A facade-cleaning company looks after glass curtain walls on towers in several cities. Its rope workers wash them by hand, which is slow, stops in poor weather and puts people over the edge. It wants a curtain wall cleaning robot that two people can carry onto a roof, hang from the building's certified anchor eyes and supervise from there. Mains power on the roof can't be counted on.

The robot must wash and dry a strip of glass, cross window frames without stopping, and get past ledges. Lane changes may be made by hand. A loss of power must leave it hanging safely, and a rope worker must be able to bring it down without power. Water comes through a half-inch hose, from the ground on low buildings and from the roof on high ones. Between drops the robot is set down on the roof.

The maker is a small machine builder with its own sheet-metal, machining, welding, printing and assembly shops. It buys castings, forgings, mouldings, formed plastics, rubber, gears, springs, coatings and circuit boards from regional suppliers.

| Subject | Target or limit |
|---|---|
| Yearly volume | 60 |
| Building height | 180 m |
| Travel speed | at least 0.4 m/s |
| Output | at least 200 m² an hour |
| Own mass, dry | at most 45 kg |
| Carried water, hose and lines | 20 kg |
| Width along the wall | at most 1,100 mm |
| Roof door to pass | 900 x 2,000 mm clear |
| Window frames, crossed while washing | up to 25 mm deep |
| Ledges, from 5 m below the anchor | up to 150 mm deep |
| Supply | 48 V, 600 W, 1.5 h a charge |
| Wash water pressure | up to 5.5 bar |
| Pull of the supply hose | 300 N |
| Protection | IP54 |
| Works cost | €8,000, with at most €20,000 of tooling |

## Design

**What hangs on the rope**

The brief allows 45 kg plus 20 kg of payload. My group masses add up to 49.8 kg, so I size the hoist for 70 kg, or 690 N, and carry the excess as an open fault. Output asks for a wide lane: a 920 mm brush clears about 0.9 m a drop and leaves room for its bearings and drive within 1,100 mm.

**Climber or winch**

A roof winch would keep the hoist off the robot. But 180 m of 4 mm wire weighs about 11 kg, and drum, motor and battery would have to move along the roof at every lane. A drum on the robot adds those 11 kg to a mass that is already too high. I choose a climber: the wire hangs from the anchor, runs through the robot and goes on down. At a lane change its eye is hung on the next anchor, and no other machine has to be moved on the roof.

A supply cable loses to a battery. At 48 V, 600 W is 12.5 A; 180 m of 2.5 mm² cable has about 2.5 ohms there and back and would drop 31 V. A 48 V, 20 Ah battery holds 960 Wh.

**Grip on a wet wire**

Two 80 mm steel capstans, 126 mm apart, take eight half wraps, and a sprung roller presses the tail with about 185 N. With wet friction of 0.07, flat drums would hold 0.07 x 185 x e^(0.07 x 8π), or 75 N. That fails. Grooves with a 45 degree V multiply friction by 1/sin 22.5°, or 2.6, and the same sum gives about 3,300 N. The grooves are induction-hardened and undercut, so the rope still wedges as they wear.

The two capstans' grooves are staggered by half a pitch, so the rope crosses at only 1.4 degrees. A powder-printed PA12 shell leads a new rope's end from groove to groove. Printing makes its closed lanes without a mould.

**Torque, and life without power**

The rope asks 690 x 0.04 = 27.6 N m at the capstans, and I take 29 with the seals. A 1.9 N m servo motor drives a 10:1 worm gearbox and a 24-tooth pinion between two 60-tooth gears: 25:1 in all. After losses the motor gives about 37 N m; the gearbox bears about 31 at this speed and is the limit. At 3,000 rpm the capstans turn at 120 rpm, which is 0.5 m/s.

A worm of ratio 10 can be driven backward, so it can't be the brake. A 2 N m spring brake sits on the worm, where the load is at most 27.6/25 = 1.1 N m. A hand lever through the rear cover lifts it, and a centrifugal brake then limits the descent to about 0.65 m/s. A separate lock grips the rope at 1 m/s.

**Pressing on the glass, and leaving it**

Suction cups would have to let go at every frame. Propellers press without touching. One of the same area would be 500 mm across and sit right in front of the 380 mm body, starved of air. Two of 356 mm at 320 mm either side draw mostly past it. At 5,200 rpm I expect 17 N from each, for 0.37 N m or 200 W, but the whole robot would then take 620 W. They wash at 5,000 rpm, which should give 15.7 N each for 0.34 N m or 178 W, from motors rated at 250 W.

Reversed at 7,200 rpm they should give 34 N together, for about 310 W each, within the motors' 600 W peak. Over 5 m of rope that swings the robot out by 5,000 x 34/690 = 246 mm, before the long wires below it are counted. A 150 mm ledge, the head's 46 mm of reach and the blade's 7 mm of overlap need 203.

Stainless wire cages guard the blades. Four legs reach past them, so the robot can lie on its back on rubber feet. A hand still fits through the cages' 44 mm gaps, so they need closer wires, which cost thrust and mass. The blades' tips pass 18 mm inside the wires, so even a finger must be kept out; gap, wire thickness and lost thrust have to be worked out together.

**A head that rides over frames**

The brush scrubs on the way down and a rubber blade above it wipes. A head fixed to the frame would be lifted off whenever a wheel climbed a frame, so it floats on two 12 mm rods, 34 mm in and 46 mm out. Over a 25 mm frame, acetal skids push it in by 21 mm. When the lower wheels cross, the robot tilts about its upper wheels, and the brush must reach out by 25 x 737/515 = 36 mm.

Two soft springs press with 18 N in the middle and 10 N at full reach. Each rod has two ball bushes 56 mm apart. The head's moment of about 21 N m puts 21/2/0.056 = 188 N on a bush, about 210 with its share of the weight, against 410.

The brush motor gives 2.7 N m at 300 rpm through a 1:1 toothed belt. Bristle drag as large as the 9 N press would take 9 x 0.07 = 0.6 N m, which leaves room for seals and dirt. Motor and bearing seats are bored in one set-up, so the belt needs no adjuster.

**Water, cables and balance**

A roof feed brings 18 bar of head plus the tap's pressure, so a reducer rated for 25 bar stands before the tank. From the ground, 50 m of height alone takes 5 bar, so a weaker tap needs a booster pump. The pump feeds eight nozzles at the brush and two pre-wetting pipes. The supply hose hangs on a tether from a 75 kg eye bolt; the inlet hose bows beside it and carries no pull.

The battery sits between rope and glass, opposite the propellers. Cables leave the sealed electronics case through one membrane plate and enter the body through another. Some plugs on the control board are alike, so their leads are marked. Those for stop, radio, limit switch, rope lock, contactor, brake and the hoist drive's limit inputs are keyed, each to its own socket, as a swap there could disable a stop or a limit. Propeller phases run inside the cross beam. Hose and leads to the head hang in loops long enough for its whole travel.

**Frame and covers for sixty a year**

The tooling limit decides most processes. The frame is welded 25 x 2 mm 6061 tube with 5052 trays, laser-cut and folded. Large covers are vacuum-formed ASA or folded sheet, and small ones are printed. Apart from simple vacuum forms and the blade's extrusion die, only two pieces get a mould: the corner blocks, at 240 a year, and the tank. Motors, gearboxes, brakes, seals, wheels and electronic drives are bought.

**Building and servicing**

The frame is welded and coated first. Water parts go onto the floor, and the climber, built on the bench, is screwed up under the deck, so rope pull presses it against the deck and not on its screws. Wheel arms, bulkhead, covers and propellers follow, then the head. Two handwheels, one plug and one push-in hose release the head; four thumb screws and the power plug free the battery.

**Where it meets the brief**

- Volume: met by the choice of processes; only the corner blocks and the tank need moulds.
- Height: met, 200 m of travel.
- Speed: met, 0.5 m/s.
- Output: to be tested. A 180 m drop clears 162 m² in 12 minutes of travel; 200 m² an hour leaves 36 minutes for the lane change. Whether the blade's 9 N dries the glass at 0.5 m/s is part of that test; if it doesn't, springs or lip must change.
- Mass: missed, about 49.8 kg. If the buyer won't have the 5 kg battery carried up apart, 4.8 kg must come out of frame, plates and the hoist's steel, as frame and plates alone weigh only about 13 kg. What closer cages and the second wire's guides add must come out too, as carrying the battery apart leaves only 0.2 kg spare.
- Payload: to be tested. The hoist needs 29 N m with all of it, and the 31 that the gearbox bears at this speed is an estimate.
- Width: met, 1,084 mm over the caps at the brush's ends.
- Door: met, about 850 mm deep with the head sprung fully out and 1,190 high, without hanging lines.
- Frames: met by travel, as the head has 34 mm inward for 21 and 46 outward for 36. That the wheels stay on the glass meanwhile depends on the estimated thrust and is to be tested.
- Ledges: missed near the top of a 180 m tower, by estimated thrusts. The second wire's 11 kg must swing out too, and so must the climber's own tail, of which the payload counts only 50 m; the other 125 m add 75 N. That leaves 5,000 x 34/(690 + 108 + 75) = 195 mm against 203. The reversed propellers must give at least 36 N together; whether faster ones can do that and win back what closer cages cost is to be tested.
- Supply: to be tested. With the propellers at 5,200 rpm, they, brush and pump would take about 590 W, and brake, valves and radio some 30 more, so 620 W against 600. Washing at 5,000 rpm saves 400 x (1 - (5,000/5,200)³) = 44 W and leaves 576 W, for which nominal capacity gives 960/576 = 1.7 h. It costs 8% of the thrust on top of what closer cages cost, and with both losses the wheels must still stay on the glass. Crossing a ledge takes more than 600 W for some seconds, which the buyer must be asked to allow. The climb has still to be added up: at 0.5 m/s it asks 29 x 12.6/0.78 = 468 W at the shaft, before the motor's losses and the reversed propellers that lift the blade off the glass. Above 600 W, climb or propellers must slow.
- Water pressure: to be tested at hoses and fittings. The twin valve bears the pump's full 5.5 bar, so it is bought for 10 bar, like the inlet valve; the spray bar's thinnest wall sees under 1 N/mm².
- Hose pull: to be tested in the floor sheet. The eye bolt bears 735 N against 300, and the brake would hold 990 x 0.04/25 = 1.6 of its 2 N m. The hoist can't climb against the full pull within its rating, as that asks 40 N m. If the buyer wants that, motor and gearbox must grow, adding mass, and that climb must slow to 0.4 m/s. With 37/(1.9 x 25) = 78% left after the gears, the shaft then gives 40 x 10/0.78 = 513 W; whether the motor's own losses still fit into 600 W must be checked.
- IP54: to be tested. Pump and water valves are listed without a rating, so theirs must be specified.
- Cost and tooling: not costed; both must be priced before release. Sheet, formed covers, printing and bought drives serve them.

Some weak spots remain. The rope lock grips the same wire, so a broken rope isn't covered; it must move to a second wire with its own anchor eye, another 11 kg to carry up. That wire's way past the hoist, and its guides in top plate and floor, have still to be worked out. Within 5 m of the anchor, deep ledges can't be crossed. With an empty tank the robot hangs about a degree off plumb. The centrifugal brake must cool after each 50 m. Wind will limit washing, and that limit must be found by test. Release waits for closer cages, the second wire, more reverse thrust, the cut in mass and the buyer's answers named above. None of these changes is in the model yet: it still has the wide cage gaps, the rope lock on the hoist's own wire and the excess mass.

design.py (build123d, millimetres) builds the pieces and their assembly, and ends with product, the parts list, where each made piece names the folder of its shop programs. Its other words: bodies: what moves as one, the first standing still; joins: how the copies of a body hold; joints: a tree, each at 0 in the pose drawn; stops: copies that meet at the end of a range; couples: gears, screws, belts and cables; springs: their two ends; cables: drawn only; order: each copy with the way it comes from, and how far; show: about six seconds of the product at work; stands: false if it is held, hung or bolted down; mounted: what a wall, door or bench holds; yearly: how many are made in a year; spec: the ratings, loads, sizes and flows of such a product; drives: what moves each axis; tools: tool points with their payload; unit: two parts of one bought reducer or screw. Part 1 of 6:

FILE: design.py
"""Rope-climbing curtain wall cleaning robot. The glass is the plane y = 0; the robot hangs before it."""
import math
from functools import cache

from build123d import *


X, Y, Z = Vector(1, 0, 0), Vector(0, 1, 0), Vector(0, 0, 1)
SIDES = (-1, 1)
UP = (Align.CENTER, Align.CENTER, Align.MIN)
DOWN = (Align.CENTER, Align.CENTER, Align.MAX)
CLEAR = {3: 3.4, 4: 4.5, 5: 5.5, 6: 6.6, 8: 9}  # clearance holes
CLINCH = {3: (4.2, 6.3, 1.5), 4: (5.4, 7.9, 2), 5: (6.4, 8.7, 2), 6: (8.7, 11, 4)}  # clinch nuts: hole, body, height
RIVNUT = {4: (6, 9, 1, 10, 4.5), 5: (7, 10, 1, 12, 5.5), 8: (11, 16, 1.5, 16.5, 8)}  # rivet nuts: hole, head, head's height, depth, thread
CIRCLIP = {10: (9.6, 13.6, 1.1), 15: (14.3, 19, 1.1), 35: (37, 30.2, 1.6)}  # DIN 471 and 472: groove, free rim, groove's width
EDGE_BREAK = 0.3  # on cut edges that a hand meets, where the sheet is too large to be tumbled

PENNY = (5.3, 20, 1.2)  # M5 washer, wide enough to bear on a tube's side walls
SMALL_WASHER, LARGE_WASHER, PLAIN_WASHER = (5.3, 10, 1), (6.4, 18, 1.6), (8.4, 16, 1.6)  # ISO 7089 M5, ISO 7093 M6, ISO 7089 M8

# Frame of square tube
TUBE, TUBE_WALL, TUBE_R = 25, 2, 2
HALF = TUBE / 2
FRAME_X = 160
FRONT_Y, REAR_Y = -385, -255
BOTTOM_Z, TOP_Z = 430, 1300
RAIL_END_Y = -185
UPRIGHT_Z = BOTTOM_Z + HALF
UPRIGHT_L = TOP_Z - BOTTOM_Z - TUBE
CROSS_L = 2 * FRAME_X - TUBE
TRAY_T = 3
FLOOR_Z, DECK_Z = 498, 961  # undersides
FLOOR_TOP, DECK_TOP = FLOOR_Z + TRAY_T, DECK_Z + TRAY_T
TRAY_FRONT_Y, TRAY_REAR_Y, TRAY_R = -478, -238, 78
TRAY_LIP_Y, TRAY_LIP, TRAY_NUT = (-398, -262), 20, 13
ROOF_Z, ROOF_X, ROOF_Y = TOP_Z + HALF, 112, (-440, REAR_Y + HALF)  # top plate
ROOF_TOP = ROOF_Z + TRAY_T
ROOF_SLOT = (72, -330, 52, 44)  # cable way: x, y, width, length

# Legs and corner blocks
LEG_D, LEG_WALL, LEG_IN_Y = 20, 2, -285
LEG_TIP_Y = {"upper": -780, "lower": -655}
LEG_BOLT_Y = (-355, -300)
CAP_D, CAP_L, CAP_DEEP = 42, 48, 34
BLOCK, BLOCK_R, BLOCK_WALL, BLOCK_Y, BLOCK_L, BLOCK_SCREW = 76, 12, 3, -450, 65, 30
BLOCK_DRAFT, BLOCK_SEAT, CORNER_SCREWS = 1, FRONT_Y - HALF - BLOCK_Y, [(BLOCK_SCREW, 0), (0, BLOCK_SCREW)]
BLOCK_WELL = BLOCK_SEAT - RIVNUT[4][2] - 4
BLOCK_NOTCH_LEAN = 4  # the mould's halves shut on each other along the notches' sides

# Blue body
BODY_X, BODY_FRONT_Y, BODY_SEAM_Y, BODY_REAR_Y = 190, -495, -400, -235
BODY_Z = (486, 990)
SHELL_T, SHELL_DRAFT, SHELL_R, SHELL_TOP_R, SHELL_FOOT_R = 2.6, 3, 90, 30, 15
SHELL_SCREWS = [(s * 60, 540) for s in SIDES]
COVER_T, COVER_R, COVER_TOP, COVER_NOTCH_Y = 1.5, 20, 986, -270
COVER_SCREW_Y = (-380, -285)
BULKHEAD_X, BULKHEAD_LIP, BULKHEAD_FOOT = 85, 20, 32
BULKHEAD_Y = BODY_FRONT_Y + SHELL_T
BULKHEAD_BOLTS = [(s * 55, -467) for s in SIDES]
LAMP_X, LAMP_Z, LAMP_H, LAMP_WALL = 70, (630, 764), 12, 2
LAMP_SCREWS = [(-44, 750), (44, 750), (0, 668)]
LED_Z = 728
STOP_AT, STOP_HOLE, STOP_LIP, STOP_SLOT = (-332, 555), 22.3, 76, 32  # stop button on the left side, in the floor's tall lip

# Wheel arms
ARM_PLATE_Z, ARM_PLATE_H, ARM_PLATE_T, ARM_STEP = 596, 150, 4, 515
ARM_PLATE_X = FRAME_X + HALF + RIVNUT[5][2]
ARM_PLATE_BOLT = (28, 138)  # from its foot; a driver passes the arm
ARM, ARM_WALL, ARM_R, ARM_LEAN, ARM_SLANT = 20, 2, 60, 25, 205
ARM_PIN, ARM_PIN_L, ARM_PIN_THREAD = 8, 80, 11  # shoulder screws in reamed holes set the wheels' distance from the glass
ARM_BLOCK_L, ARM_BLOCK_W = ARM_PIN_L + 0.5 - ARM_PLATE_T - ARM, 65
ARM_X = ARM_PLATE_X + ARM_PLATE_T + ARM_BLOCK_L + ARM / 2
KNEE_Y, WHEEL_Z = -233, 542
ARM_BOLTS = (140, 185)  # from the knee
WHEEL_D, WHEEL_W, WHEEL_SPACER, WHEEL_SLEEVE = 72, 24, 12, 26
WHEEL_Y = -WHEEL_D / 2
WHEEL_X = ARM_X + ARM / 2 + WHEEL_SPACER + WHEEL_SLEEVE / 2
ARM_TAIL = 18
HANDLE_Y, HANDLE_PITCH, HANDLE_D, HANDLE_H = -365, 128, 12, 60

# Climber, all of it
ROPE_D, ROPE_EYE_Z, HOIST_TRAVEL = 4, 2000, 200000
ROPE_X, ROPE_Y = 12, -309  # in line with the centre of mass when the tank is full, and nearer the glass
CAPSTAN_R, GROOVES, GROOVE_PITCH, GROOVE_ANGLE = 40, 5, 6, 45  # the rope wedges in a V, which grips 2.6 times as well as a flat drum
GROOVE_W = ROPE_D / math.cos(math.radians(GROOVE_ANGLE / 2))  # at the lands, which lie on the rope's centre line
UNDERCUT_W, UNDERCUT_R = 3, 36.5  # the rope never meets the floor, and a worn groove still grips 2.2 times as well
GROOVE_X = {which: [ROPE_X + GROOVE_PITCH * (k + lead) for k in range(GROOVES)] for which, lead in (("upper", 0), ("lower", 0.5))}  # staggered, for a fleet angle of 1.4 degrees
CAPSTAN_RECESS = (60, 14, 33)  # diameter, from, to
TAIL_X = GROOVE_X["lower"][-1]
MODULE, PINION_TEETH, GEAR_TEETH, BACKLASH, WORM_RATIO = 1.5, 24, 60, 0.12, 10
GEAR_CENTRES = MODULE * (PINION_TEETH + GEAR_TEETH) / 2
HOIST_Y, HOIST_Z = ROPE_Y - CAPSTAN_R, 720
CAPSTAN_X, CAPSTAN_L, GEAR_W, GEAR_BORE, GEAR_SCREW_R, GEAR_THREAD = ROPE_X - 5, 47, 12, 50, 32, 9.5
DRUM_L, NECK_FILLET, NECK_LEAD = 36, 0.8, (0.6, 1.5)  # between drum and gear a ground neck runs in a shaft seal; its lead-in
CAPSTAN_SEAL = (75, 90, 8)  # DIN 3760 AS: shaft, bore, width
GEAR_X = CAPSTAN_X + CAPSTAN_L
CAPSTAN_BEARING = (20, 42, 12, 27)  # 6004: bore, outside, width, inner ring
HOIST_T, HOIST_R, HOIST_FLANGE, HOIST_BOLT = 4, 5, 27, 20
HOIST_SPACER = 5
HOIST_IN = (CAPSTAN_X - HOIST_SPACER, GEAR_X + GEAR_W + HOIST_SPACER)  # inner faces of the plates
HOIST_SPAN = HOIST_IN[1] - HOIST_IN[0]
HOIST_PLATE_X = (HOIST_IN[0] - HOIST_T, HOIST_IN[1])
HOIST_PLATE_Y, HOIST_TOP_Y, HOIST_PLATE_Z, HOIST_BOLT_Y = (-401, -242), -262, 592, (-356, -310)
AXLE_END_D, AXLE_END_L, AXLE_THREAD, SPACER_D = 15, 3.5, 14, 26
PINION_W, PINION_BORE, KEY, KEY_L, KEYWAY = 16, 14, 5, 12, 2.3
PINION_X = GEAR_X
WORM_PILOT, WORM_BOLT_R, WORM_X, WORM_OFFSET, WORM_H = 55, 32.5, 37, 30, 55  # size 30 worm gearbox
SERVO, SERVO_L, SERVO_BOLT_R = 60, 135, 35  # 60 mm servo flange
BRAKE_D, BRAKE_L, BRAKE_BOLT_R, BRAKE_PLUG = 66, 42, 28, 26
DESCENT_L, DESCENT_DRUM, DESCENT_WEB = 20, 48, 2  # centrifugal brake between gearbox and spring brake
WORM_END = (10, DESCENT_L + 22, 3)  # through both brakes: diameter, length, key
WORM_AT = (HOIST_IN[1] + HOIST_T + WORM_X, HOIST_Y - WORM_OFFSET)
BRAKE_Z = HOIST_Z - WORM_H - DESCENT_L
RELEASE_D, RELEASE_L, RELEASE_PIVOT, RELEASE_PIN, RELEASE_SWING = 8, 168, BRAKE_L + 7, (5, 20), 6  # the brake's hand release reaches out through the rear cover
RELEASE_Z = BRAKE_Z - RELEASE_PIVOT
BALL_D, BALL_H, BALL_THREAD = 25, 22.5, 12  # its knob, DIN 319
KEEPER_X, KEEPER_R, KEEPER_TUNNEL, KEEPER_EAR = (CAPSTAN_X - 1, CAPSTAN_X + DRUM_L + 0.5), (CAPSTAN_R + 1, CAPSTAN_R + 7), 76, 4
KEEPER_Z, KEEPER_SCREW, KEEPER_BOSS = (507, 843), GEAR_CENTRES + 54, 12  # ends of its legs; its screws, from the pinion
LANE_W, LANE_R, LANE_MOUTH = 5, (CAPSTAN_R - 4, CAPSTAN_R + 3), 9
GEAR_CASE_R, GEAR_CASE_T, SEAL_SHOULDER, SEAL_SEAT = 49.2, 1.8, 1.2, 8.3
ROLLERS = {"pinch": (36, 7, 9), "feed": (34, 22, 23)}  # diameter, width, sleeve; the feed roller drives a new rope's end round, until the tail lifts it clear
ROLLER_Y, ROLLER_Z = ROPE_Y + ROLLERS["pinch"][0] / 2, HOIST_Z - GEAR_CENTRES
LEVER_H, LEVER_WALL, LEVER_BACK = 30, 3, 22
LEVER_W = ROLLERS["pinch"][2] + ROLLERS["feed"][2] + 2 * LEVER_WALL
LEVER_X, FEED_ROLLER_X = TAIL_X - ROLLERS["feed"][2] / 2, TAIL_X - LEVER_W / 2 + LEVER_WALL
LEVER_ROLLER, LEVER_SPRING, LEVER_END, LEVER_LIFT = 42, 87, 12, 4  # from the pivot
LEVER_ON_ROPE = math.degrees(math.asin(ROPE_D / 2 / LEVER_ROLLER))  # the rope lifts the roller off the lands; so much may wear before the pinch is lost
PIVOT_Z, PIVOT_D, PIVOT_HEAD, PIVOT_THREAD, LEVER_PLAY = ROLLER_Z - LEVER_ROLLER, 10, 14, 11, 0.2
PIVOT_SHOULDER = HOIST_IN[1] - LEVER_X - LEVER_W / 2 - LEVER_PLAY
PIVOT_GROOVE = PIVOT_SHOULDER + LEVER_W + 2 * LEVER_PLAY
BAR_W, BAR_H, BAR_GAP, BAR_POCKET, BAR_SCREW = 20, 30, 6.9, 15, 8
BAR_Y = ROLLER_Y + LEVER_BACK + BAR_GAP + BAR_W / 2
SPRING_SEAT_Y = ROLLER_Y + LEVER_BACK + 4.5  # on the lifted lever
PINCH_SPRING = {"wire": 1.6, "outer": 12, "active_coils": 6, "free_length": 28, "fitted_length": round(BAR_Y - BAR_W / 2 + BAR_POCKET - SPRING_SEAT_Y, 1)}
LOCK_Z, LOCK_H, LOCK_FACE, LOCK_BOLTS = 850, 95, HOIST_IN[0] - ROPE_X, [(ROPE_Y + 22, 870), (ROPE_Y + 22, 925)]
LOCK_W, LOCK_T, GOVERNOR, LOCK_PLUG = 68, 32, (-8, 48, 44), (-24, 10, 52)  # y, diameter and height of its governor and of its contact's plug
RESET_AT, RESET_D, RESET_PROUD, RESET_TRAVEL = (ROPE_X + 12, 860), 8, 8, 4  # its reset plunger stands out of the rear cover
RESET_COLLAR = (20, 11, 2)  # from the rope, diameter, thickness
FAIRLEAD_D, FAIRLEAD_H, FAIRLEAD_FLANGE, FAIRLEAD_T, FAIRLEAD_SPIGOT, FAIRLEAD_SCREW = 24, 48, 50, 6, 16, 18
FAIRLEAD_BORE, FAIRLEAD_MOUTH = 9, 14
LIMIT_AT, LIMIT_LUG, LIMIT_SHAFT, LIMIT_LEVER, LIMIT_ANGLE, LIMIT_SWING, STRIKER_D = (-72, -322), 22, (0, 32, 17), 115, 55, 40, 100  # its contacts open 52 and 20 before the fairlead would strike

# Water
TANK_X, TANK_Y, TANK_H, TANK_WALL, TANK_R = (-134, -24), (-440, -275), 420, 3, 15
STRAP_W, STRAP_T, STRAP_R, STRAP_FOOT, STRAP_HOLE = 25, 2, 5, 25, 16
STRAP_PAD, PAD_SQUEEZED, TANK_PADS = (130, STRAP_W, 6), 4, 26  # foam takes up the scatter of tank, battery and strap
TANK_AT = (sum(TANK_X) / 2, sum(TANK_Y) / 2, FLOOR_TOP + PAD_SQUEEZED)
TANK_TOP = TANK_AT[2] + TANK_H
PORT_Z, DRAW_Y, FILL_AT, PORT_HOLE, PORT_STEM, PORT_SEAL = 530, -410, (-413, 895), 14, 10, 2
VENT_AT, OVERFLOW_AT, FLOAT_Z, ELBOW_H = (-59, -320), (-128, -256), 875, 10
TANK_STRAP_X, TANK_GROOVE, FLOAT_X = -94, 4, -56
PUMP_AT, PUMP_PORT, PUMP_SCREWS = (104, DRAW_Y), 37, [(s * 33, y) for s in SIDES for y in (32, 105)]
INLET_AT, INLET_LUG, VALVE_SPIGOT, REDUCER_D, REDUCER_L = (28, -352), 20, 20, 28, 60
TWIN_AT, TWIN_LUG, TWIN_PORT = (98, -265), 40, 18
CAMERA_AT, CAMERA_LUG, CAMERA_AIM = (-10, -262), 22, 13  # it looks over the hood at the blade
TETHER_AT = (-5, -300)
INLET_BOW_AT, INLET_BOW_Z = (85, -395), (180, 270)  # the inlet hose bows out, so that the tether alone bears the supply hose when it swings
HEAD_LEAD_AT, PROBE_LEAD_AT, CAMERA_LEAD_AT = (FRAME_X, -320), (FRAME_X, -298), (35, -268)
COUPLING_D, COUPLING_L = 40, 64

# Pre-wetting pipes
PIPE_D, PIPE_WALL, PIPE_SEAT = 12, 3, 10
POST_D, POST_L, POST_AXIS = 20, 32, 20
BEAM_X, BEAM_Y, BEAM_Z = 336, -205, TOP_Z + TUBE
TOP_PIPE_X, TOP_PIPE_Y, TOP_POSTS = 440, BEAM_Y + HALF + POST_AXIS, (100, 310)
LANCE_X, LANCE_Y, LANCE_Z, LANCE_POSTS = 370, BODY_REAR_Y + POST_AXIS, 690, (60, 150)
HOLDER_X, HOLDER_T, HOLDER_W, HOLDER_H, PROBE_UP, PROBE_D, PROBE_HOLE = 400, 26, (24, 52), 50, 31, 21, 21.4
RADIO_AT, RADIO_LUG, DOME_AT, DOME_LUG = (-22, -415), 52, (75, -412), 30

# Electronics case and battery
CASE_Z, CASE_Y = 1126, FRONT_Y + HALF
CHASSIS_W, CHASSIS_H, CHASSIS_R, CHASSIS_BOLT = 2 * FRAME_X + TUBE, 260, 8, 105
LID_FLANGE, LID_BODY, LID_H, LID_T, LID_DRAFT, LID_R, LID_EDGE_R = (286, 256), (248, 218), 80, 2.4, 4, 25, 14
LID_SCREWS = [(s * 134, v) for s in SIDES for v in (-75, 0, 75)] + [(u, s * 119) for s in SIDES for u in (-70, 70)]
GASKET_T, GASKET_SQUEEZED, LID_SPACER_D = 3, 2, 8
BLIND_NUT = (6.35, 8, 5.2, 11)  # closed clinch nut M4: hole, flange, barrel, length
BOARD, BOARD_T, BOARD_AT, BOARD_HOLE, STANDOFF = (130, 80), 1.6, (-48, 56), 5, 9
UNITS = {"Hoist drive": ((68, 60), (92, 68, 38)), "Converter": ((-74, -16), (80, 48, 25)), "Brush drive": ((77, -4), (72, 44, 22)),
         "Fuse": ((3, -14), (60, 40, 24)), "Contactor": ((-80, -72), (64, 38, 42)), "Bus block": ((-16, -71), (52, 58, 30))}  # place and size
UNIT_LUG = 5
ENTRY_AT, ENTRY, DECK_ENTRY_AT, DECK_ENTRY, ENTRY_PITCH, ENTRY_FLANGE = (70, -68), (96, 50), (115, -330), (70, 50), 13, 4
ENTRY_ROWS = ({"left probe": 3, "right probe": 3, "stop": 4, "lamp": 4, "left fan": 7, "fan signals": 4, "right fan": 7},
              {"limit switch": 4, "radio": 5, "inlet valve": 4, "camera": 4, "encoder": 5, "pump": 5, "twin valve": 5},
              {"battery plus": 5, "battery minus": 5, "float": 4, "down probe": 3, "hoist": 9, "brake": 4, "brush": 7})  # diameters; all but the first two of a row go on through the deck
ENTRY_BETWEEN = {"rope lock": (-ENTRY_PITCH / 2, -ENTRY_PITCH / 2, 3)}  # between the rows: place and diameter
PLUG_ROWS, PLUG_PITCH, PLUG_EDGE = (("supply", "stop", "contactor", "brake", "pump", "inlet valve", "twin valve", "lamp"),
                                    ("float", "down probe", "left probe", "right probe", "camera", "fan signals", "drives")), 14, 7  # the board's sockets
CHAIN_PLUGS = {"radio": (33, -8), "limit switch": (53, -8), "ready": (53, 2), "rope lock": (38, 2)}  # those of the safety chain and the limits; these and the plugs of stop, contactor and brake are keyed, each to its own socket
BATTERY, BATTERY_R, BATTERY_Y = (230, 85, 230), 8, -255
BATTERY_TRAY_T, BATTERY_TRAY_X, BATTERY_LIP = 2, 144, 16
BATTERY_Z = DECK_TOP + TUBE + BATTERY_TRAY_T
BATTERY_STRAPS = (-27, 27)
BATTERY_SOCKETS, BATTERY_SOCKET_Z, BATTERY_HANDLE = {"power": (85, 24, 8), "charge": (-48, 22, 6), "switch": (-85, 20, 3)}, 180, (124, 45, 10)  # x, diameter, height

# Pod, fans and cages
FAN_X, FAN_Z = 320, 880
POD_PLATE_T, POD_REAR, POD_FRONT, POD_PILLAR, POD_WALL = 4, (228, 164, -5), (150, 124, 4), 125, 2.3  # width, height, middle above the fans' axes
POD_SPACER, POD_SPACER_HOLE = (5.3, 10, 3), 12  # the bolts clamp metal, not the shell
POD_Y = BULKHEAD_Y - POD_SPACER[2] - POD_PLATE_T
POD_L, POD_NOTCH, POD_DRAIN = POD_PILLAR + POD_WALL, 31, 12
POD_SCREWS = [(s * 50, POD_FRONT[2] + k * 42) for s in SIDES for k in SIDES]
POD_VENTS, POD_VENT = [(0, POD_FRONT[2]), (-20, 50)], (9, 6)  # in its face: places; head and hole
POD_LEADS, GROMMET_HOLE, GROMMET_ROOM = [(s * 22, -45) for s in (-1, 0, 1)], 12, 17
POD_CLAMP_X, ESC_AT, ESC_LUG = 62, (22, 44), 21
TAG_Z, TAG_PITCH = -98, 208
FAN_BEAM_D, FAN_BEAM_WALL, FAN_BEAM_X = 30, 2, 378
CLAMP_W, CLAMP_H, CLAMP_T, CLAMP_GAP, CLAMP_BOLT = 52, 20, 12, 3, 20
FAN_BEAM_Y = POD_Y - CLAMP_H
BOOT_X, BOOT_L, BOOT_D = 116, 45, 46
HUB_D, HUB_T, HUB_CLAMP, NOSE_D = 120, 2, 42, 44
HUB_Y = FAN_BEAM_Y - CLAMP_H - HUB_T
WIRE, RIB_R, RIB_BEND, RIB_LEG = 4, 198, 10, 52
RIBS = {"rear": (12, 15, 42), "front": (8, 22.5, 8)}  # count, first angle, inner end
SET_DOWN = 0.04  # crossed wires sink into each other in welding
RIM_D, RIM_WALL = 10, 0.8
RIM_R = RIB_R + (WIRE + RIM_D) / 2 - SET_DOWN
RING_R = {"inner": 72, "middle": 120, "outer": 165, "side": RIB_R + WIRE - SET_DOWN}
TAB_W, TAB_R, TAB_HOLE_R, TAB_ANGLES = 14, (197, 225), 217, (60, 120, 240, 300)
PARTING = WIRE / 2 + RIB_LEG + HUB_T
CAGE_FRONT = 2 * PARTING - WIRE / 2
FAN_MOTOR_D, FAN_MOTOR_H, FAN_BOLT_R = 69, 42, 15  # 6215 outrunner, four M4 on a circle of 30
PROP_D, PROP_HUB, PROP_BOLT = 356, 9, 10

# Cleaning head
BRUSH_D, BRUSH_Y, BRUSH_Z, BRUSH_X, CORE_D, CORE_X, CORE_BOLT_X = 140, -67, 320, 460, 40, 479, 469
END_X, END_T = 505, 6
HOOD_T, HOOD_Y, HOOD_Z, HOOD_R = 1.5, -173, (248, 408), 20
HOOD_LIP, HOOD_REAR_Y = 25, -33
HOOD_TAB, HOOD_TABS = 20, ((284, 345), (-118, -56))
TAB_SCREWS = [(-158, 297), (-158, 325), (-105, 393), (-68, 393)]
DRAIN_X, DRAIN, DRAIN_Z = 175, (150, 28), 271
BLADE_L, BLADE_W, BLADE_T, BLADE_LIP, BLADE_BEVEL, BLADE_HEEL = 980, 65, 2.5, 1.2, 8, 0.5
BLADE_TIP = 7  # like a wiper's, the lip lays over and trails either way, with 9 N over a wide range of overlap; drawn straight
STRIP_W, STRIP_T = {"blade": 25, "skirt": 20}, 2
BLADE_SCREWS, BLADE_PITCH, BLADE_SCREW_AT, BLADE_EDGE = 7, 155, 14, 10
SKID_T, SKID_Y, SKID_RISE, SKID_BACK = 6, -4, 36, -56  # skids lift the head over window frames of 30, ahead of every hard edge
SKID_CROWN, SKID_RAMPS, SKID_SCREWS = (372, 420), (16, 25), [(-48, 280), (-46, 368), (-46, 400)]  # below and above
SPRAY_AF, SPRAY_BORE, SPRAY_THREAD, SPRAY_PLUG, FEED_X = 14, 6.8, 22, 11, 76
SPRAY_AT = (HOOD_Y + HOOD_T + SPRAY_AF / 2, 272)  # one flat lies on the hood, and the next aims the nozzles
SPRAY_AIM, NOZZLES, NOZZLE_PITCH = 60, 8, 115  # each fan is 135 wide where it meets the brush, 10 inside its rim
NOZZLE_X = [NOZZLE_PITCH * (k - (NOZZLES - 1) / 2) for k in range(NOZZLES)]
BELT_ANGLE, BELT_CENTRES, PULLEY_TEETH, BELT_PITCH, BELT_W = 143, 100, 20, 5, 9  # HTD 5M belt of 300
BRUSH_MOTOR_AT = (BRUSH_Y + BELT_CENTRES * math.cos(math.radians(BELT_ANGLE)), BRUSH_Z + BELT_CENTRES * math.sin(math.radians(BELT_ANGLE)))
BRUSH_MOTOR_D, BRUSH_MOTOR_L, BRUSH_MOTOR_PILOT, BRUSH_MOTOR_BOLT_R = 42, 150, 18, 17.5
PULLEY_X, PULLEY_BORE, PULLEY_HUB, PULLEY_L = END_X + END_T + 2, 10, 8, 22
BRUSH_BEARING = (15, 35, 11, 21.4)  # 6202: bore, outside, width, inner ring
SEAL = (20, 30, 7)
HOUSING_D, HOUSING_L, HOUSING_SEAT, HOUSING_FLANGE, HOUSING_FLANGE_T, HOUSING_BOLT_R = 44, 28, 12, 66, 6, 27
HOUSING_X = END_X + END_T - HOUSING_L
STUB_X, CORE_HOLE, FLAT = 430, 5.1, 0.5
END_FLOAT = 1.5  # the left stub shaft stands this much further out, so that its bearing floats both ways
BELT_COVER_R, BELT_COVER_H, BELT_COVER_LUG, HUB_CAP_D = (36, 26), 30, (45, 38), 26
SHAFT_CAP_H, SHAFT_CAP_WALL, SHAFT_CAP_EAR, SHAFT_CAP_ANGLES = 27, 3, 5, (120, 240)
END_COVER_X, END_COVER_T, END_COVER_Y = 365, 8, -70
END_COVER_SCREWS = (412, 262, -100)  # x, z of the front one, y of the top one
END_COVER_CREASE, END_COVER_WINDOW = (254, 2.5, 1), (486, 316, 22, 50, 1)  # z, width and depth; x, z, width, height and depth
HEAD_SOCKET_AT, HEAD_SOCKET_D, HEAD_PLUG_D, HEAD_PLUG_L, HEAD_PLUG_THREAD = (325, -138), 16, 20, 40, 14
CARRIER_X, CARRIER, CARRIER_Z = 356, (60, 90), 335
CARRIER_Y = HOOD_Y - CARRIER[0] / 2
KNOB_X, KNOB_Z, KNOB_D, KNOB_STUD = 213, 345, 60, 80
SLEEVE_D, SLEEVE_WALL, SLEEVE_PROUD = 20, 5, 3  # welded round its proud end
HANGER_X, HANGER_Z, HANGER_NECK, HANGER_HEAD, HANGER_HOLE, HANGER_LIFT = 160, 360, (10, 5), (20, 4), 21, 5.3  # the head hangs on these while the handwheels are out
DOWN_PROBE_X = 280
WEEP_X, WEEP_HOLE = CARRIER_X - 20, 6  # the carrier drains through its underside, just inside each plug
ROD_X, BUSH, BUSH_AXIS, BUSH_Y, BUSH_SCREWS = 108, (42, 36, 28), 15, (-300, -356), (30.5, 26)  # two bushes a rod take the head's moment as a couple
PAD, PAD_EDGE = (83, 108, 5), 23
PAD_Z = BOTTOM_Z - HALF - PAD[2]
ROD_D, ROD_Z, ROD_SEAT = 12, PAD_Z - BUSH_AXIS, 14
ROD_POST, ROD_POST_Y = (30, 20, 28), -198
POST_FOOT = (80, 54, 3)  # spreads the post's moment over the carrier's wall
ROD_POST_Z = CARRIER_Z + CARRIER[1] / 2 + POST_FOOT[2]
TRAVEL, STOP_T = (-34, 46), 4  # the head floats on the glass: it yields to a window frame, and reaches out while the lower wheels cross one
ROD_L = ROD_SEAT + ROD_POST_Y - BUSH_Y[1] + BUSH[1] / 2 + TRAVEL[1] + STOP_T
# Both springs together press with 18 N, half of it on the blade and half on the brush; with 23 N on a frame of 30, and with 10 N at full reach
HEAD_SPRING = {"wire": 1.1, "outer": 18.5, "active_coils": 28, "free_length": 190, "fitted_length": ROD_POST_Y - BUSH_Y[0] - BUSH[1] / 2}


def spot(x, y, z, up=Z, along=None):
    """A place whose z axis points along up."""
    up = Vector(up)
    return Location(Plane((x, y, z), x_dir=along or (Y if abs(up.X) > 0.9 else X), z_dir=up))


def polar(r, angle):
    return r * math.cos(math.radians(angle)), r * math.sin(math.radians(angle))


def outline(corners):
    """A sketch through corners (x, y) or (x, y, radius)."""
    with BuildSketch() as shape:
        Polygon(*[c[:2] for c in corners], align=None)
        for c in corners:
            if len(c) > 2:
                fillet(shape.vertices().sort_by_distance((*c[:2], 0))[0], c[2])
    return shape.sketch


def folded(line, t):
    """The section of a sheet along its middle line: end, corners (x, y, inner radius), end."""
    points = [Vector(*p[:2]) for p in line]
    normals = [Z.cross(b - a).normalized() for a, b in zip(points, points[1:])]
    faces = {}
    for s in SIDES:
        faces[s] = []
        for k, p in enumerate(points):
            a, b = normals[max(k - 1, 0)], normals[min(k, len(normals) - 1)]
            q = p + (a + b) * (s * t / 2 / (1 + a.dot(b)))
            faces[s].append((q.X, q.Y, line[k][2] + t * (a.cross(b).Z * s < 0)) if len(line[k]) > 2 else (q.X, q.Y))
    return outline(faces[-1] + faces[1][::-1])


def flange(at, out, up, length, leg, t, r):
    """A bend of 90 degrees and its leg; at is the middle of the sheet's edge, on the face toward which it folds."""
    with BuildPart() as lip:
        with BuildSketch(Plane(at, x_dir=out, z_dir=out.cross(up))):
            with Locations((0, r)):
                Circle(r + t)
                Circle(r, mode=Mode.SUBTRACT)
                Rectangle(r + t, r + t, align=(Align.MIN, Align.MAX), mode=Mode.INTERSECT)
            with Locations((r, r)):
                Rectangle(t, leg, align=Align.MIN)
        extrude(amount=length / 2, both=True)
    return lip.part


def cut_edges(sheet, t):
    """Both edges of a sheet's outline and cut-outs. Round holes are left out: clinch nuts grip by their sharp rims."""
    cuts = sheet.faces().filter_by(lambda face: face.area < t / 2 * face.outer_wire().length)
    on_skin = set((sheet.faces() - cuts).edges())
    return cuts.edges().filter_by(lambda edge: edge in on_skin and not edge.is_closed)


def turned(corners):
    """A solid of revolution about z through corners (radius, z) or (radius, z, fillet)."""
    with BuildPart() as round_part:
        revolve(Plane.XZ * outline(corners), Axis.Z)
    return round_part.part


def box_section(w, h, wall, r=TUBE_R):
    with BuildSketch() as section:
        RectangleRounded(w, h, r)
        Rectangle(w - 2 * wall, h - 2 * wall, mode=Mode.SUBTRACT)
    return section.sketch


def gear_outline(teeth):
    """Involute teeth of 20 degrees; the first stands on the x axis."""
    pitch = MODULE * teeth / 2
    base, tip, root = pitch * math.cos(math.radians(20)), pitch + MODULE, pitch - 1.25 * MODULE
    involute = lambda r: math.degrees(math.tan(a := math.acos(min(base / r, 1))) - a)
    half = lambda r: math.degrees((math.pi * MODULE / 2 - BACKLASH) / 2 / pitch) + involute(pitch) - involute(r)
    radii = [root + (tip - root) * k / 4 for k in range(5)]
    with BuildSketch() as wheel:
        with BuildLine():
            for middle in (360 * k / teeth for k in range(teeth)):
                Spline(*[polar(r, middle - half(r)) for r in radii])
                ThreePointArc(*[polar(tip, middle + s * half(tip)) for s in (-1, 0, 1)])
                Spline(*[polar(r, middle + half(r)) for r in radii[::-1]])
                ThreePointArc(polar(root, middle + half(root)), polar(root, middle + 180 / teeth), polar(root, middle + 360 / teeth - half(root)))
        make_face()
    return wheel.sketch


def on_arm(distance):
    """(y, z) on the slanted leg of a wheel arm, from its knee."""
    return polar(distance, 90 + ARM_LEAN)


def on_belt(along, across):
    """(y, z) from the brush's axis, along the line to its motor and across it."""
    return tuple(a + b for a, b in zip(polar(along, BELT_ANGLE), polar(across, BELT_ANGLE + 90)))


ARM_PLATE_Y = (FRONT_Y + REAR_Y) / 2
ARM_PLATE_BOLTS = [(y - ARM_PLATE_Y, z) for y in (FRONT_Y, REAR_Y) for z in ARM_PLATE_BOLT]
BLADE_SCREW_X = [BLADE_PITCH * (k - (BLADE_SCREWS - 1) / 2) for k in range(BLADE_SCREWS)]
BLADE_LINE = Vector(0, BLADE_TIP + BLADE_EDGE - BLADE_W, HOOD_Z[1])
SKIRT_LINE = Vector(0, HOOD_Y + HOOD_T / 2 + BLADE_SCREW_AT, HOOD_Z[0])
SKID_HOLES = [(y - BRUSH_Y, z - BRUSH_Z) for y, z in SKID_SCREWS]
POD_BOLTS = [(s * POD_CLAMP_X, k * CLAMP_BOLT) for s in SIDES for k in SIDES]
ESC_SCREWS = [(s * ESC_AT[0], ESC_AT[1] + k * ESC_LUG) for s in SIDES for k in SIDES]
MOTOR_LEAD_HOLES = [s * x for s in SIDES for x in (ESC_AT[0], FAN_X)]
HUB_BOLTS = [(s * HUB_CLAMP, k * CLAMP_BOLT) for s in SIDES for k in SIDES]
BOARD_HOLES = [(s * (BOARD[0] / 2 - BOARD_HOLE), k * (BOARD[1] / 2 - BOARD_HOLE)) for s in SIDES for k in SIDES]
UNIT_SCREWS = [(u + s * (size[0] / 2 - UNIT_LUG), v) for (u, v), size in UNITS.values() for s in SIDES]
FLOOR_NUTS_BELOW = [(PUMP_AT[0] + u, PUMP_AT[1] + v) for u, v in PUMP_SCREWS] + [at for s in SIDES for at in ((INLET_AT[0] + s * INLET_LUG, INLET_AT[1]), (TWIN_AT[0] + s * TWIN_LUG, TWIN_AT[1]))]
FLOOR_NUTS_ABOVE = [(x + s * lug, y) for (x, y), lug in (((TAIL_X, ROPE_Y), FAIRLEAD_SCREW), (CAMERA_AT, CAMERA_LUG)) for s in SIDES]
ROOF_NUTS = [(x + s * lug, y) for (x, y), lug in (((ROPE_X, ROPE_Y), FAIRLEAD_SCREW), (RADIO_AT, RADIO_LUG), (DOME_AT, DOME_LUG), (LIMIT_AT, LIMIT_LUG)) for s in SIDES]
TANK_BOLTS = [(TANK_STRAP_X, TANK_Y[0] - STRAP_HOLE), (TANK_STRAP_X, TANK_Y[1] + STRAP_HOLE)]
BATTERY_BOLTS = [(s * (BATTERY[0] / 2 + STRAP_HOLE), y) for s in SIDES for y in BATTERY_STRAPS]
HOIST_BOLTS = [(x - HOIST_BOLT, y) for x in HOIST_PLATE_X for y in HOIST_BOLT_Y]
PLUGS = {name: (PLUG_PITCH * (k - (len(row) - 1) / 2), s * (BOARD[1] / 2 - PLUG_EDGE)) for s, row in zip(SIDES, PLUG_ROWS) for k, name in enumerate(row)} | CHAIN_PLUGS
ENTRY_CABLES = {name: (ENTRY_PITCH * (k - 3), ENTRY_PITCH * (n - 1), d) for n, row in enumerate(ENTRY_ROWS) for k, (name, d) in enumerate(row.items())} | ENTRY_BETWEEN  # place in the plate, diameter
DECK_CABLES = {name: (u - ENTRY_PITCH, v, d) for name, (u, v, d) in ENTRY_CABLES.items() if u >= -ENTRY_PITCH}


# ---------------------------------------------------------------- frame


@cache
def make_upright():
    with BuildPart() as upright:
        extrude(box_section(TUBE, TUBE, TUBE_WALL), amount=UPRIGHT_L)
        with Locations(*[spot(0, 0, ARM_PLATE_Z + step + z - UPRIGHT_Z, X) for step in (0, ARM_STEP) for z in ARM_PLATE_BOLT]):
            Hole(RIVNUT[5][0] / 2)  # through both walls, so that one piece serves left and right
        with Locations(*[spot(0, 0, CASE_Z + s * CHASSIS_BOLT - UPRIGHT_Z, Y) for s in SIDES]):
            Hole(CLEAR[5] / 2)
        with Locations(*[spot(0, -HALF, z, -Y) for z in (BLOCK_SCREW - HALF, UPRIGHT_L + HALF - BLOCK_SCREW)]):
            Hole(RIVNUT[4][0] / 2, 2 * TUBE_WALL)  # for rivet nuts; they vent the tube in welding
    return upright.part


@cache
def make_rail():
    with BuildPart() as rail:
        extrude(Plane.XZ.offset(HALF) * box_section(TUBE, TUBE, TUBE_WALL), amount=RAIL_END_Y - FRONT_Y + HALF, dir=Y)
        with Locations(*[spot(0, y - FRONT_Y, 0, X) for y in LEG_BOLT_Y], spot(0, BEAM_Y - FRONT_Y, 0)):
            Hole(CLEAR[5] / 2)
    return rail.part


@cache
def make_cross_tube():
    with BuildPart() as cross:
        extrude(Plane.YZ * box_section(TUBE, TUBE, TUBE_WALL), amount=CROSS_L / 2, both=True)
        with Locations(*[spot(s * (FRAME_X - BLOCK_SCREW), -HALF, 0, -Y) for s in SIDES]):
            Hole(RIVNUT[4][0] / 2, 2 * TUBE_WALL)
    return cross.part


def tray(way, left_lip=TRAY_LIP):
    """Floor or deck; its lips fold up (1) or down (-1) and carry the cover."""
    x, (y0, y1) = BODY_X - COVER_T - 2 * TRAY_T, TRAY_LIP_Y
    right = [(x - 7, TRAY_FRONT_Y, TRAY_R), (x - 7, y0), (x, y0), (x, y1), (x - 6, y1 + 6), (x - 6, TRAY_REAR_Y, 3)]
    with BuildPart() as plate:
        extrude(outline(right + [(-c[0], *c[1:]) for c in right[::-1]]), amount=TRAY_T, dir=Z)
        for s, lip in zip(SIDES, (left_lip, TRAY_LIP)):
            add(flange((s * x, (y0 + y1) / 2, TRAY_T * (way > 0)), s * X, way * Z, y1 - y0, lip, TRAY_T, TRAY_T))
        with Locations(*[(s * FRAME_X, y) for s in SIDES for y in (FRONT_Y, REAR_Y)]):
            Box(TUBE + 0.4, TUBE + 0.4, 4 * TRAY_T, mode=Mode.SUBTRACT)
        with Locations(*[spot(0, y, TRAY_T * (way > 0) + way * TRAY_NUT, X) for y in COVER_SCREW_Y]):
            Hole(CLINCH[4][0] / 2)
        with Locations(*BULKHEAD_BOLTS):
            Hole(CLEAR[5] / 2)
    return plate.part


@cache
def make_floor():
    with BuildPart() as floor:
        add(tray(1, STOP_LIP))
        with Locations(spot(0, STOP_AT[0], STOP_AT[1] - FLOOR_Z, X)):
            Hole(STOP_HOLE / 2)  # 22 mm control device
        with Locations(*FLOOR_NUTS_BELOW, *FLOOR_NUTS_ABOVE):
            Hole(CLINCH[4][0] / 2)
        with Locations(*TANK_BOLTS):
            Hole(CLEAR[5] / 2)
        with Locations(TETHER_AT):
            Hole(CLEAR[6] / 2)
        with Locations((TAIL_X, ROPE_Y)):
            Hole(FAIRLEAD_SPIGOT / 2 + 0.15)
        with Locations(INLET_AT, *[(TWIN_AT[0] + s * TWIN_PORT, TWIN_AT[1]) for s in SIDES]):
            Hole(PORT_HOLE / 2)
        with Locations(HEAD_LEAD_AT, PROBE_LEAD_AT, CAMERA_LEAD_AT, OVERFLOW_AT):
            Hole(GROMMET_HOLE / 2)
    return floor.part


@cache
def make_deck():
    with BuildPart() as deck:
        add(tray(-1))
        with Locations(*HOIST_BOLTS):
            Hole(CLEAR[6] / 2)
        with Locations((ROPE_X, ROPE_Y)):
            Hole(GROMMET_HOLE / 2)
        with BuildSketch():
            with Locations(DECK_ENTRY_AT):
                RectangleRounded(*DECK_ENTRY, 8)
        extrude(amount=TRAY_T, mode=Mode.SUBTRACT)
    return deck.part


@cache
def make_top_plate():
    with BuildPart() as plate:
        with BuildSketch():
            with Locations((0, sum(ROOF_Y) / 2)):
                RectangleRounded(2 * ROOF_X, ROOF_Y[1] - ROOF_Y[0], 10)
            with Locations(ROOF_SLOT[:2]):
                RectangleRounded(*ROOF_SLOT[2:], 12, mode=Mode.SUBTRACT)
        extrude(amount=TRAY_T)
        with Locations(*ROOF_NUTS):
            Hole(CLINCH[4][0] / 2)
        with Locations((ROPE_X, ROPE_Y)):
            Hole(FAIRLEAD_SPIGOT / 2 + 0.15)
        with Locations(LIMIT_AT):
            Hole(GROMMET_HOLE / 2)
    return plate.part


@cache
def make_battery_tray():
    t = BATTERY_TRAY_T
    with BuildPart() as shelf:
        Box(2 * BATTERY_TRAY_X, BATTERY[1] + 1, t, align=DOWN)
        for s in SIDES:
            add(flange((0, s * (BATTERY[1] + 1) / 2, 0), s * Y, Z, 2 * BATTERY_TRAY_X, BATTERY_LIP - t, t, t))
        with Locations(*BATTERY_BOLTS):
            Hole(CLINCH[5][0] / 2)
    return shelf.part


@cache
def make_slide_pad():
    """About the rod's axis; it reaches out under the rail."""
    with BuildPart() as pad:
        with BuildSketch():
            with Locations((PAD[0] / 2 - PAD_EDGE, 0)):
                RectangleRounded(*PAD[:2], 4)
        extrude(amount=PAD[2])
        with GridLocations(0, BUSH_Y[0] - BUSH_Y[1], 1, 2):
            with GridLocations(*BUSH_SCREWS, 2, 2):
                Hole(2)  # M4
    return pad.part


@cache
def make_leg(which):
    with BuildPart() as leg:
        with BuildSketch(Plane.XZ):
            Circle(LEG_D / 2)
            Circle(LEG_D / 2 - LEG_WALL, mode=Mode.SUBTRACT)
        extrude(amount=LEG_IN_Y - LEG_TIP_Y[which])
        with Locations(*[spot(0, y - LEG_IN_Y, 0, X) for y in LEG_BOLT_Y]):
            Hole(CLEAR[5] / 2)
    return leg.part


def make_upper_leg():
    return make_leg("upper")


def make_lower_leg():
    return make_leg("lower")


@cache
def block_body(inset):
    """The corner block's outside, or its inside; z = 0 is its face."""
    with BuildPart() as body:
        with BuildSketch(Plane.XY.offset(BLOCK_L)):
            RectangleRounded(BLOCK - 2 * inset, BLOCK - 2 * inset, BLOCK_R - inset)
        extrude(amount=inset - BLOCK_L, taper=BLOCK_DRAFT)
        fillet(body.edges().group_by(Axis.Z)[0], BLOCK_WALL + 1 - inset)
    return body.part


def drafted(r, high):
    """A round of radius r at its top, wider at its foot."""
    return turned([(0, 0), (r + high * math.tan(math.radians(BLOCK_DRAFT)), 0), (r, high), (0, high)])


def block_well():
    return drafted(3.9, BLOCK_WELL)


def block_notches():
    """Room for the upright and the cross tube."""
    with BuildPart() as notches:
        with BuildSketch(Plane.XY.offset(BLOCK_SEAT - 0.5)):
            with Locations(*CORNER_SCREWS):
                Rectangle(TUBE + 1.6, TUBE + 1.6)
        extrude(amount=BLOCK_L - BLOCK_SEAT + 1, taper=-BLOCK_NOTCH_LEAN)
    return notches.part


@cache
def make_corner_block():
    with BuildPart() as block:
        add(block_body(0))
        add(block_body(BLOCK_WALL), mode=Mode.SUBTRACT)
        add(drafted(LEG_D / 2 + 2, BLOCK_SEAT - 1))
        with Locations(*CORNER_SCREWS):
            add(drafted(6, BLOCK_SEAT - RIVNUT[4][2]))
        add(block_body(0), mode=Mode.INTERSECT)
        with Locations(*CORNER_SCREWS):
            add(block_well(), mode=Mode.SUBTRACT)
            Hole(CLEAR[4] / 2)
        add(drafted(LEG_D / 2 + 0.2, BLOCK_SEAT - 1), mode=Mode.SUBTRACT)
        add(block_notches(), mode=Mode.SUBTRACT)
    return block.part


# ---------------------------------------------------------------- blue body


@cache
def shell_body(inset, past=0):
    """The front shell's outside, or its inside; y = 0 is its front face, z = 0 its middle."""
    deep, slope = BODY_SEAM_Y - BODY_FRONT_Y - 0.5, math.tan(math.radians(SHELL_DRAFT))
    edge = lambda half, y: half - inset - slope * (deep - y)
    back, high = deep + 40, (BODY_Z[1] - BODY_Z[0]) / 2
    plan = [(edge(BODY_X, inset), inset, SHELL_R - inset), (edge(BODY_X, back), back)]
    side = [(inset, -edge(high, inset)), (back, -edge(high, back)), (back, edge(high, back)), (inset, edge(high, inset))]
    with BuildPart() as body:
        extrude(outline(plan + [(-c[0], *c[1:]) for c in plan[::-1]]), amount=high + 10, both=True)
        extrude(Plane.YZ * outline([(-1, side[0][1] + slope * (inset + 1)), *side[1:3], (-1, side[3][1] - slope * (inset + 1))]), amount=BODY_X + 10, both=True, mode=Mode.INTERSECT)
        for end, radius in ((-1, SHELL_TOP_R), (0, SHELL_FOOT_R)):
            fillet([e for e in body.faces().sort_by(Axis.Z)[end].edges() if e.center().Y < back - 1], radius - inset)
        split(bisect_by=Plane.XZ.offset(-deep - past), keep=Keep.TOP)
    return body.part


@cache
def make_front_shell():
    front = lambda holes: [spot(x, 0, z - sum(BODY_Z) / 2, -Y) for x, z in holes]
    with BuildPart() as shell:
        add(shell_body(0))
        add(shell_body(SHELL_T, 1), mode=Mode.SUBTRACT)
        with Locations(*front(SHELL_SCREWS + LAMP_SCREWS)):
            Hole(CLEAR[4] / 2, 10)
        with Locations(*front([(x, FAN_Z + z) for x, z in POD_BOLTS])):
            Hole(POD_SPACER_HOLE / 2, 10)
        with Locations(*front([(x, FAN_Z + z) for x, z in POD_LEADS] + [(0, LED_Z)])):
            Hole(GROMMET_ROOM / 2, 10)
    return shell.part


@cache
def rear_cover_sheet():
    x, y, front = BODY_X - COVER_T / 2, -COVER_T / 2, BODY_SEAM_Y + 0.5 - BODY_REAR_Y
    pull = round((BODY_REAR_Y - WORM_AT[1]) * math.tan(math.radians(RELEASE_SWING)))
    with BuildPart() as cover:
        extrude(folded([(-x, front), (-x, y, COVER_R), (x, y, COVER_R), (x, front)], COVER_T), amount=COVER_TOP - BODY_Z[0], dir=Z)
        with BuildSketch(Plane.YZ):
            with Locations((front, ARM_PLATE_Z + ARM_PLATE_H / 2 - BODY_Z[0])):
                RectangleRounded(2 * (COVER_NOTCH_Y - BODY_REAR_Y - front), ARM_PLATE_H + 10, 10)  # round the arm plates
        extrude(amount=2 * BODY_X, both=True, mode=Mode.SUBTRACT)
        with Locations(*[spot(0, y - BODY_REAR_Y, z - BODY_Z[0], X) for y in COVER_SCREW_Y for z in (FLOOR_TOP + TRAY_NUT, DECK_Z - TRAY_NUT)]):
            Hole(CLEAR[4] / 2)
        with Locations(*[spot(s * x, 0, LANCE_Z - BODY_Z[0], Y) for s in SIDES for x in LANCE_POSTS]):
            Hole(CLEAR[5] / 2, 5)
        with BuildSketch(Plane.YZ):
            with Locations((front, STOP_AT[1] - BODY_Z[0])):
                SlotCenterToCenter(2 * (STOP_AT[0] - BODY_REAR_Y - front), STOP_SLOT)  # the cover slides off past the stop button
        extrude(amount=-2 * BODY_X, mode=Mode.SUBTRACT)
        with BuildSketch(Plane.XZ):  # for the brake's hand release and the rope lock's reset
            with Locations((WORM_AT[0], RELEASE_Z - pull / 2 - BODY_Z[0])):
                SlotCenterToCenter(pull, RELEASE_D + 2, rotation=90)
            with Locations((RESET_AT[0], RESET_AT[1] - BODY_Z[0])):
                Circle(RESET_D / 2 + 1.5)
        extrude(amount=COVER_T, mode=Mode.SUBTRACT)
    return cover.part


@cache
def make_rear_cover():
    with BuildPart() as cover:
        add(rear_cover_sheet())
        chamfer(cut_edges(cover.part, COVER_T), EDGE_BREAK)
    return cover.part

@cache
def make_bulkhead():
    t, high, x = TRAY_T, DECK_Z - FLOOR_TOP, BULKHEAD_X - 2 * TRAY_T
    front = lambda holes: [spot(u, 0, z - FLOOR_TOP, -Y) for u, z in holes]
    with BuildPart() as wall:
        with Locations((0, t / 2, high / 2)):
            Box(2 * x, t, high - 4 * t)
        for s in SIDES:
            add(flange((s * x, t, high / 2), s * X, Y, high - 30, BULKHEAD_LIP, t, t))
            add(flange((0, t, high / 2 + s * (high / 2 - 2 * t)), s * Z, Y, 2 * x - 16, BULKHEAD_FOOT, t, t))
        with Locations(*[(u, y - BODY_FRONT_Y - SHELL_T, 0) for u, y in BULKHEAD_BOLTS]):
            Hole(CLINCH[5][0] / 2)
        with Locations(*front(SHELL_SCREWS + LAMP_SCREWS)):
            Hole(CLINCH[4][0] / 2, 5)
        with Locations(*front([(u, FAN_Z + z) for u, z in POD_BOLTS])):
            Hole(CLINCH[5][0] / 2, 5)
        with Locations(*front([(u, FAN_Z + z) for u, z in POD_LEADS] + [(0, LED_Z)])):
            Hole(GROMMET_HOLE / 2, 5)
        with BuildSketch(Plane.XZ):  # lightening windows
            for u, z, w, h in ((0, 586, 90, 130), (0, 792, 116, 54), (0, 918, 84, 50), (-44, 696, 44, 66), (44, 696, 44, 66)):
                with Locations((u, z - FLOOR_TOP)):
                    RectangleRounded(w, h, 12)
        extrude(amount=-t, mode=Mode.SUBTRACT)
    return wall.part


@cache
def make_lamp_lens():
    top, tip = LAMP_Z[1] - LED_Z, LAMP_Z[0] - LED_Z
    with BuildPart() as lens:
        extrude(outline([(-LAMP_X, top, 10), (0, tip, 10), (LAMP_X, top, 10)]), amount=LAMP_H, dir=Z)
        fillet(lens.edges().group_by(Axis.Z)[-1], 4)
        offset(amount=-LAMP_WALL, openings=lens.faces().sort_by(Axis.Z)[0])
        with Locations(*[(x, z - LED_Z) for x, z in LAMP_SCREWS]):
            Cylinder(5, LAMP_H - 1, align=UP)
            Hole(CLEAR[4] / 2)
    return lens.part


# ---------------------------------------------------------------- wheel arms


@cache
def make_arm_plate():
    with BuildPart() as plate:
        with BuildSketch():
            RectangleRounded(REAR_Y - FRONT_Y + TUBE, ARM_PLATE_H, 6, align=(Align.CENTER, Align.MIN))
        extrude(amount=ARM_PLATE_T)
        with Locations(*ARM_PLATE_BOLTS, *[(HANDLE_Y - ARM_PLATE_Y, (ARM_PLATE_H + s * HANDLE_PITCH) / 2) for s in SIDES]):
            Hole(CLEAR[5] / 2)
        with Locations(*[(KNEE_Y + y - ARM_PLATE_Y, WHEEL_Z + z - ARM_PLATE_Z) for y, z in map(on_arm, ARM_BOLTS)]):
            Hole(ARM_PIN / 2)
    return plate.part


@cache
def make_arm_block():
    with BuildPart() as block:
        Box(ARM_BLOCK_W, ARM, ARM_BLOCK_L, align=UP)
        with GridLocations(ARM_BOLTS[1] - ARM_BOLTS[0], 0, 2, 1):
            Hole(ARM_PIN / 2)
    return block.part


@cache
def make_wheel_arm():
    end = (0, WHEEL_Y + ARM_TAIL - KNEE_Y, 0)
    with BuildPart() as arm:
        with BuildLine() as path:
            FilletPolyline(end, (0, 0, 0), (0, *on_arm(ARM_SLANT)), radius=ARM_R)
        sweep(Plane(end, x_dir=X, z_dir=-Y) * box_section(ARM, ARM, ARM_WALL), path=path.wire())
        with Locations(*[spot(0, *on_arm(d), X) for d in ARM_BOLTS]):
            Hole(ARM_PIN / 2)
        with Locations(spot(0, WHEEL_Y - KNEE_Y, 0, X)):
            Hole(4.1)
    return arm.part


# ---------------------------------------------------------------- climber


def hoist_plate():
    """x = 0 is the face toward which the top folds; the pinion's axis is the x axis."""
    (y0, y1), top, foot = [y - HOIST_Y for y in HOIST_PLATE_Y], DECK_Z - HOIST_T - HOIST_R - HOIST_Z, HOIST_PLATE_Z - HOIST_Z
    y2, waist = HOIST_TOP_Y - HOIST_Y, LOCK_Z - HOIST_Z
    with BuildPart() as plate:
        extrude(Plane.YZ * outline([(y0, top), (y0, foot + 30, 25), (y0 + 45, foot, 25), (y1, foot, 15), (y1, waist - 15, 15), (y2, waist + 5, 15), (y2, top)]), amount=HOIST_T, dir=X)
        add(flange((0, (y0 + y2) / 2, top), Z, -X, y2 - y0, HOIST_FLANGE, HOIST_T, HOIST_R))
        with Locations(*[(-HOIST_BOLT, y - HOIST_Y, DECK_Z - HOIST_Z) for y in HOIST_BOLT_Y]):
            Hole(CLINCH[6][0] / 2, 2 * HOIST_T)
        with Locations(*[spot(0, 0, s * GEAR_CENTRES, X) for s in SIDES]):
            Hole(AXLE_END_D / 2)
        with Locations(spot(0, ROLLER_Y - HOIST_Y, PIVOT_Z - HOIST_Z, X)):
            Hole(CLEAR[6] / 2)
        with Locations(*[spot(0, BAR_Y - HOIST_Y, PIVOT_Z + LEVER_SPRING + s * BAR_SCREW - HOIST_Z, X) for s in SIDES]):
            Hole(CLEAR[5] / 2)
        with BuildSketch(Plane.YZ):
            with Locations((74, 60)):
                RectangleRounded(40, 96, 15)
            with Locations((4, 172)):
                RectangleRounded(56, 84, 15)
        extrude(amount=HOIST_T, mode=Mode.SUBTRACT)
    return plate.part


@cache
def make_lock_plate():
    with BuildPart() as plate:
        add(hoist_plate())
        with Locations(*[spot(0, y - HOIST_Y, z - HOIST_Z, X) for y, z in LOCK_BOLTS]):
            Hole(CLEAR[6] / 2)
        with Locations(spot(0, 0, 0, X)):
            Hole(WORM_PILOT / 2 - 5)
    return plate.part


@cache
def make_drive_plate():
    with BuildPart() as plate:
        add(hoist_plate())
        with Locations(spot(0, 0, 0, X)):
            Hole(WORM_PILOT / 2)
            with PolarLocations(WORM_BOLT_R, 4, 45):
                Hole(CLEAR[6] / 2)
        with Locations(*[spot(0, 0, s * KEEPER_SCREW, X) for s in SIDES]):
            Hole(CLINCH[4][0] / 2)
    return plate.part
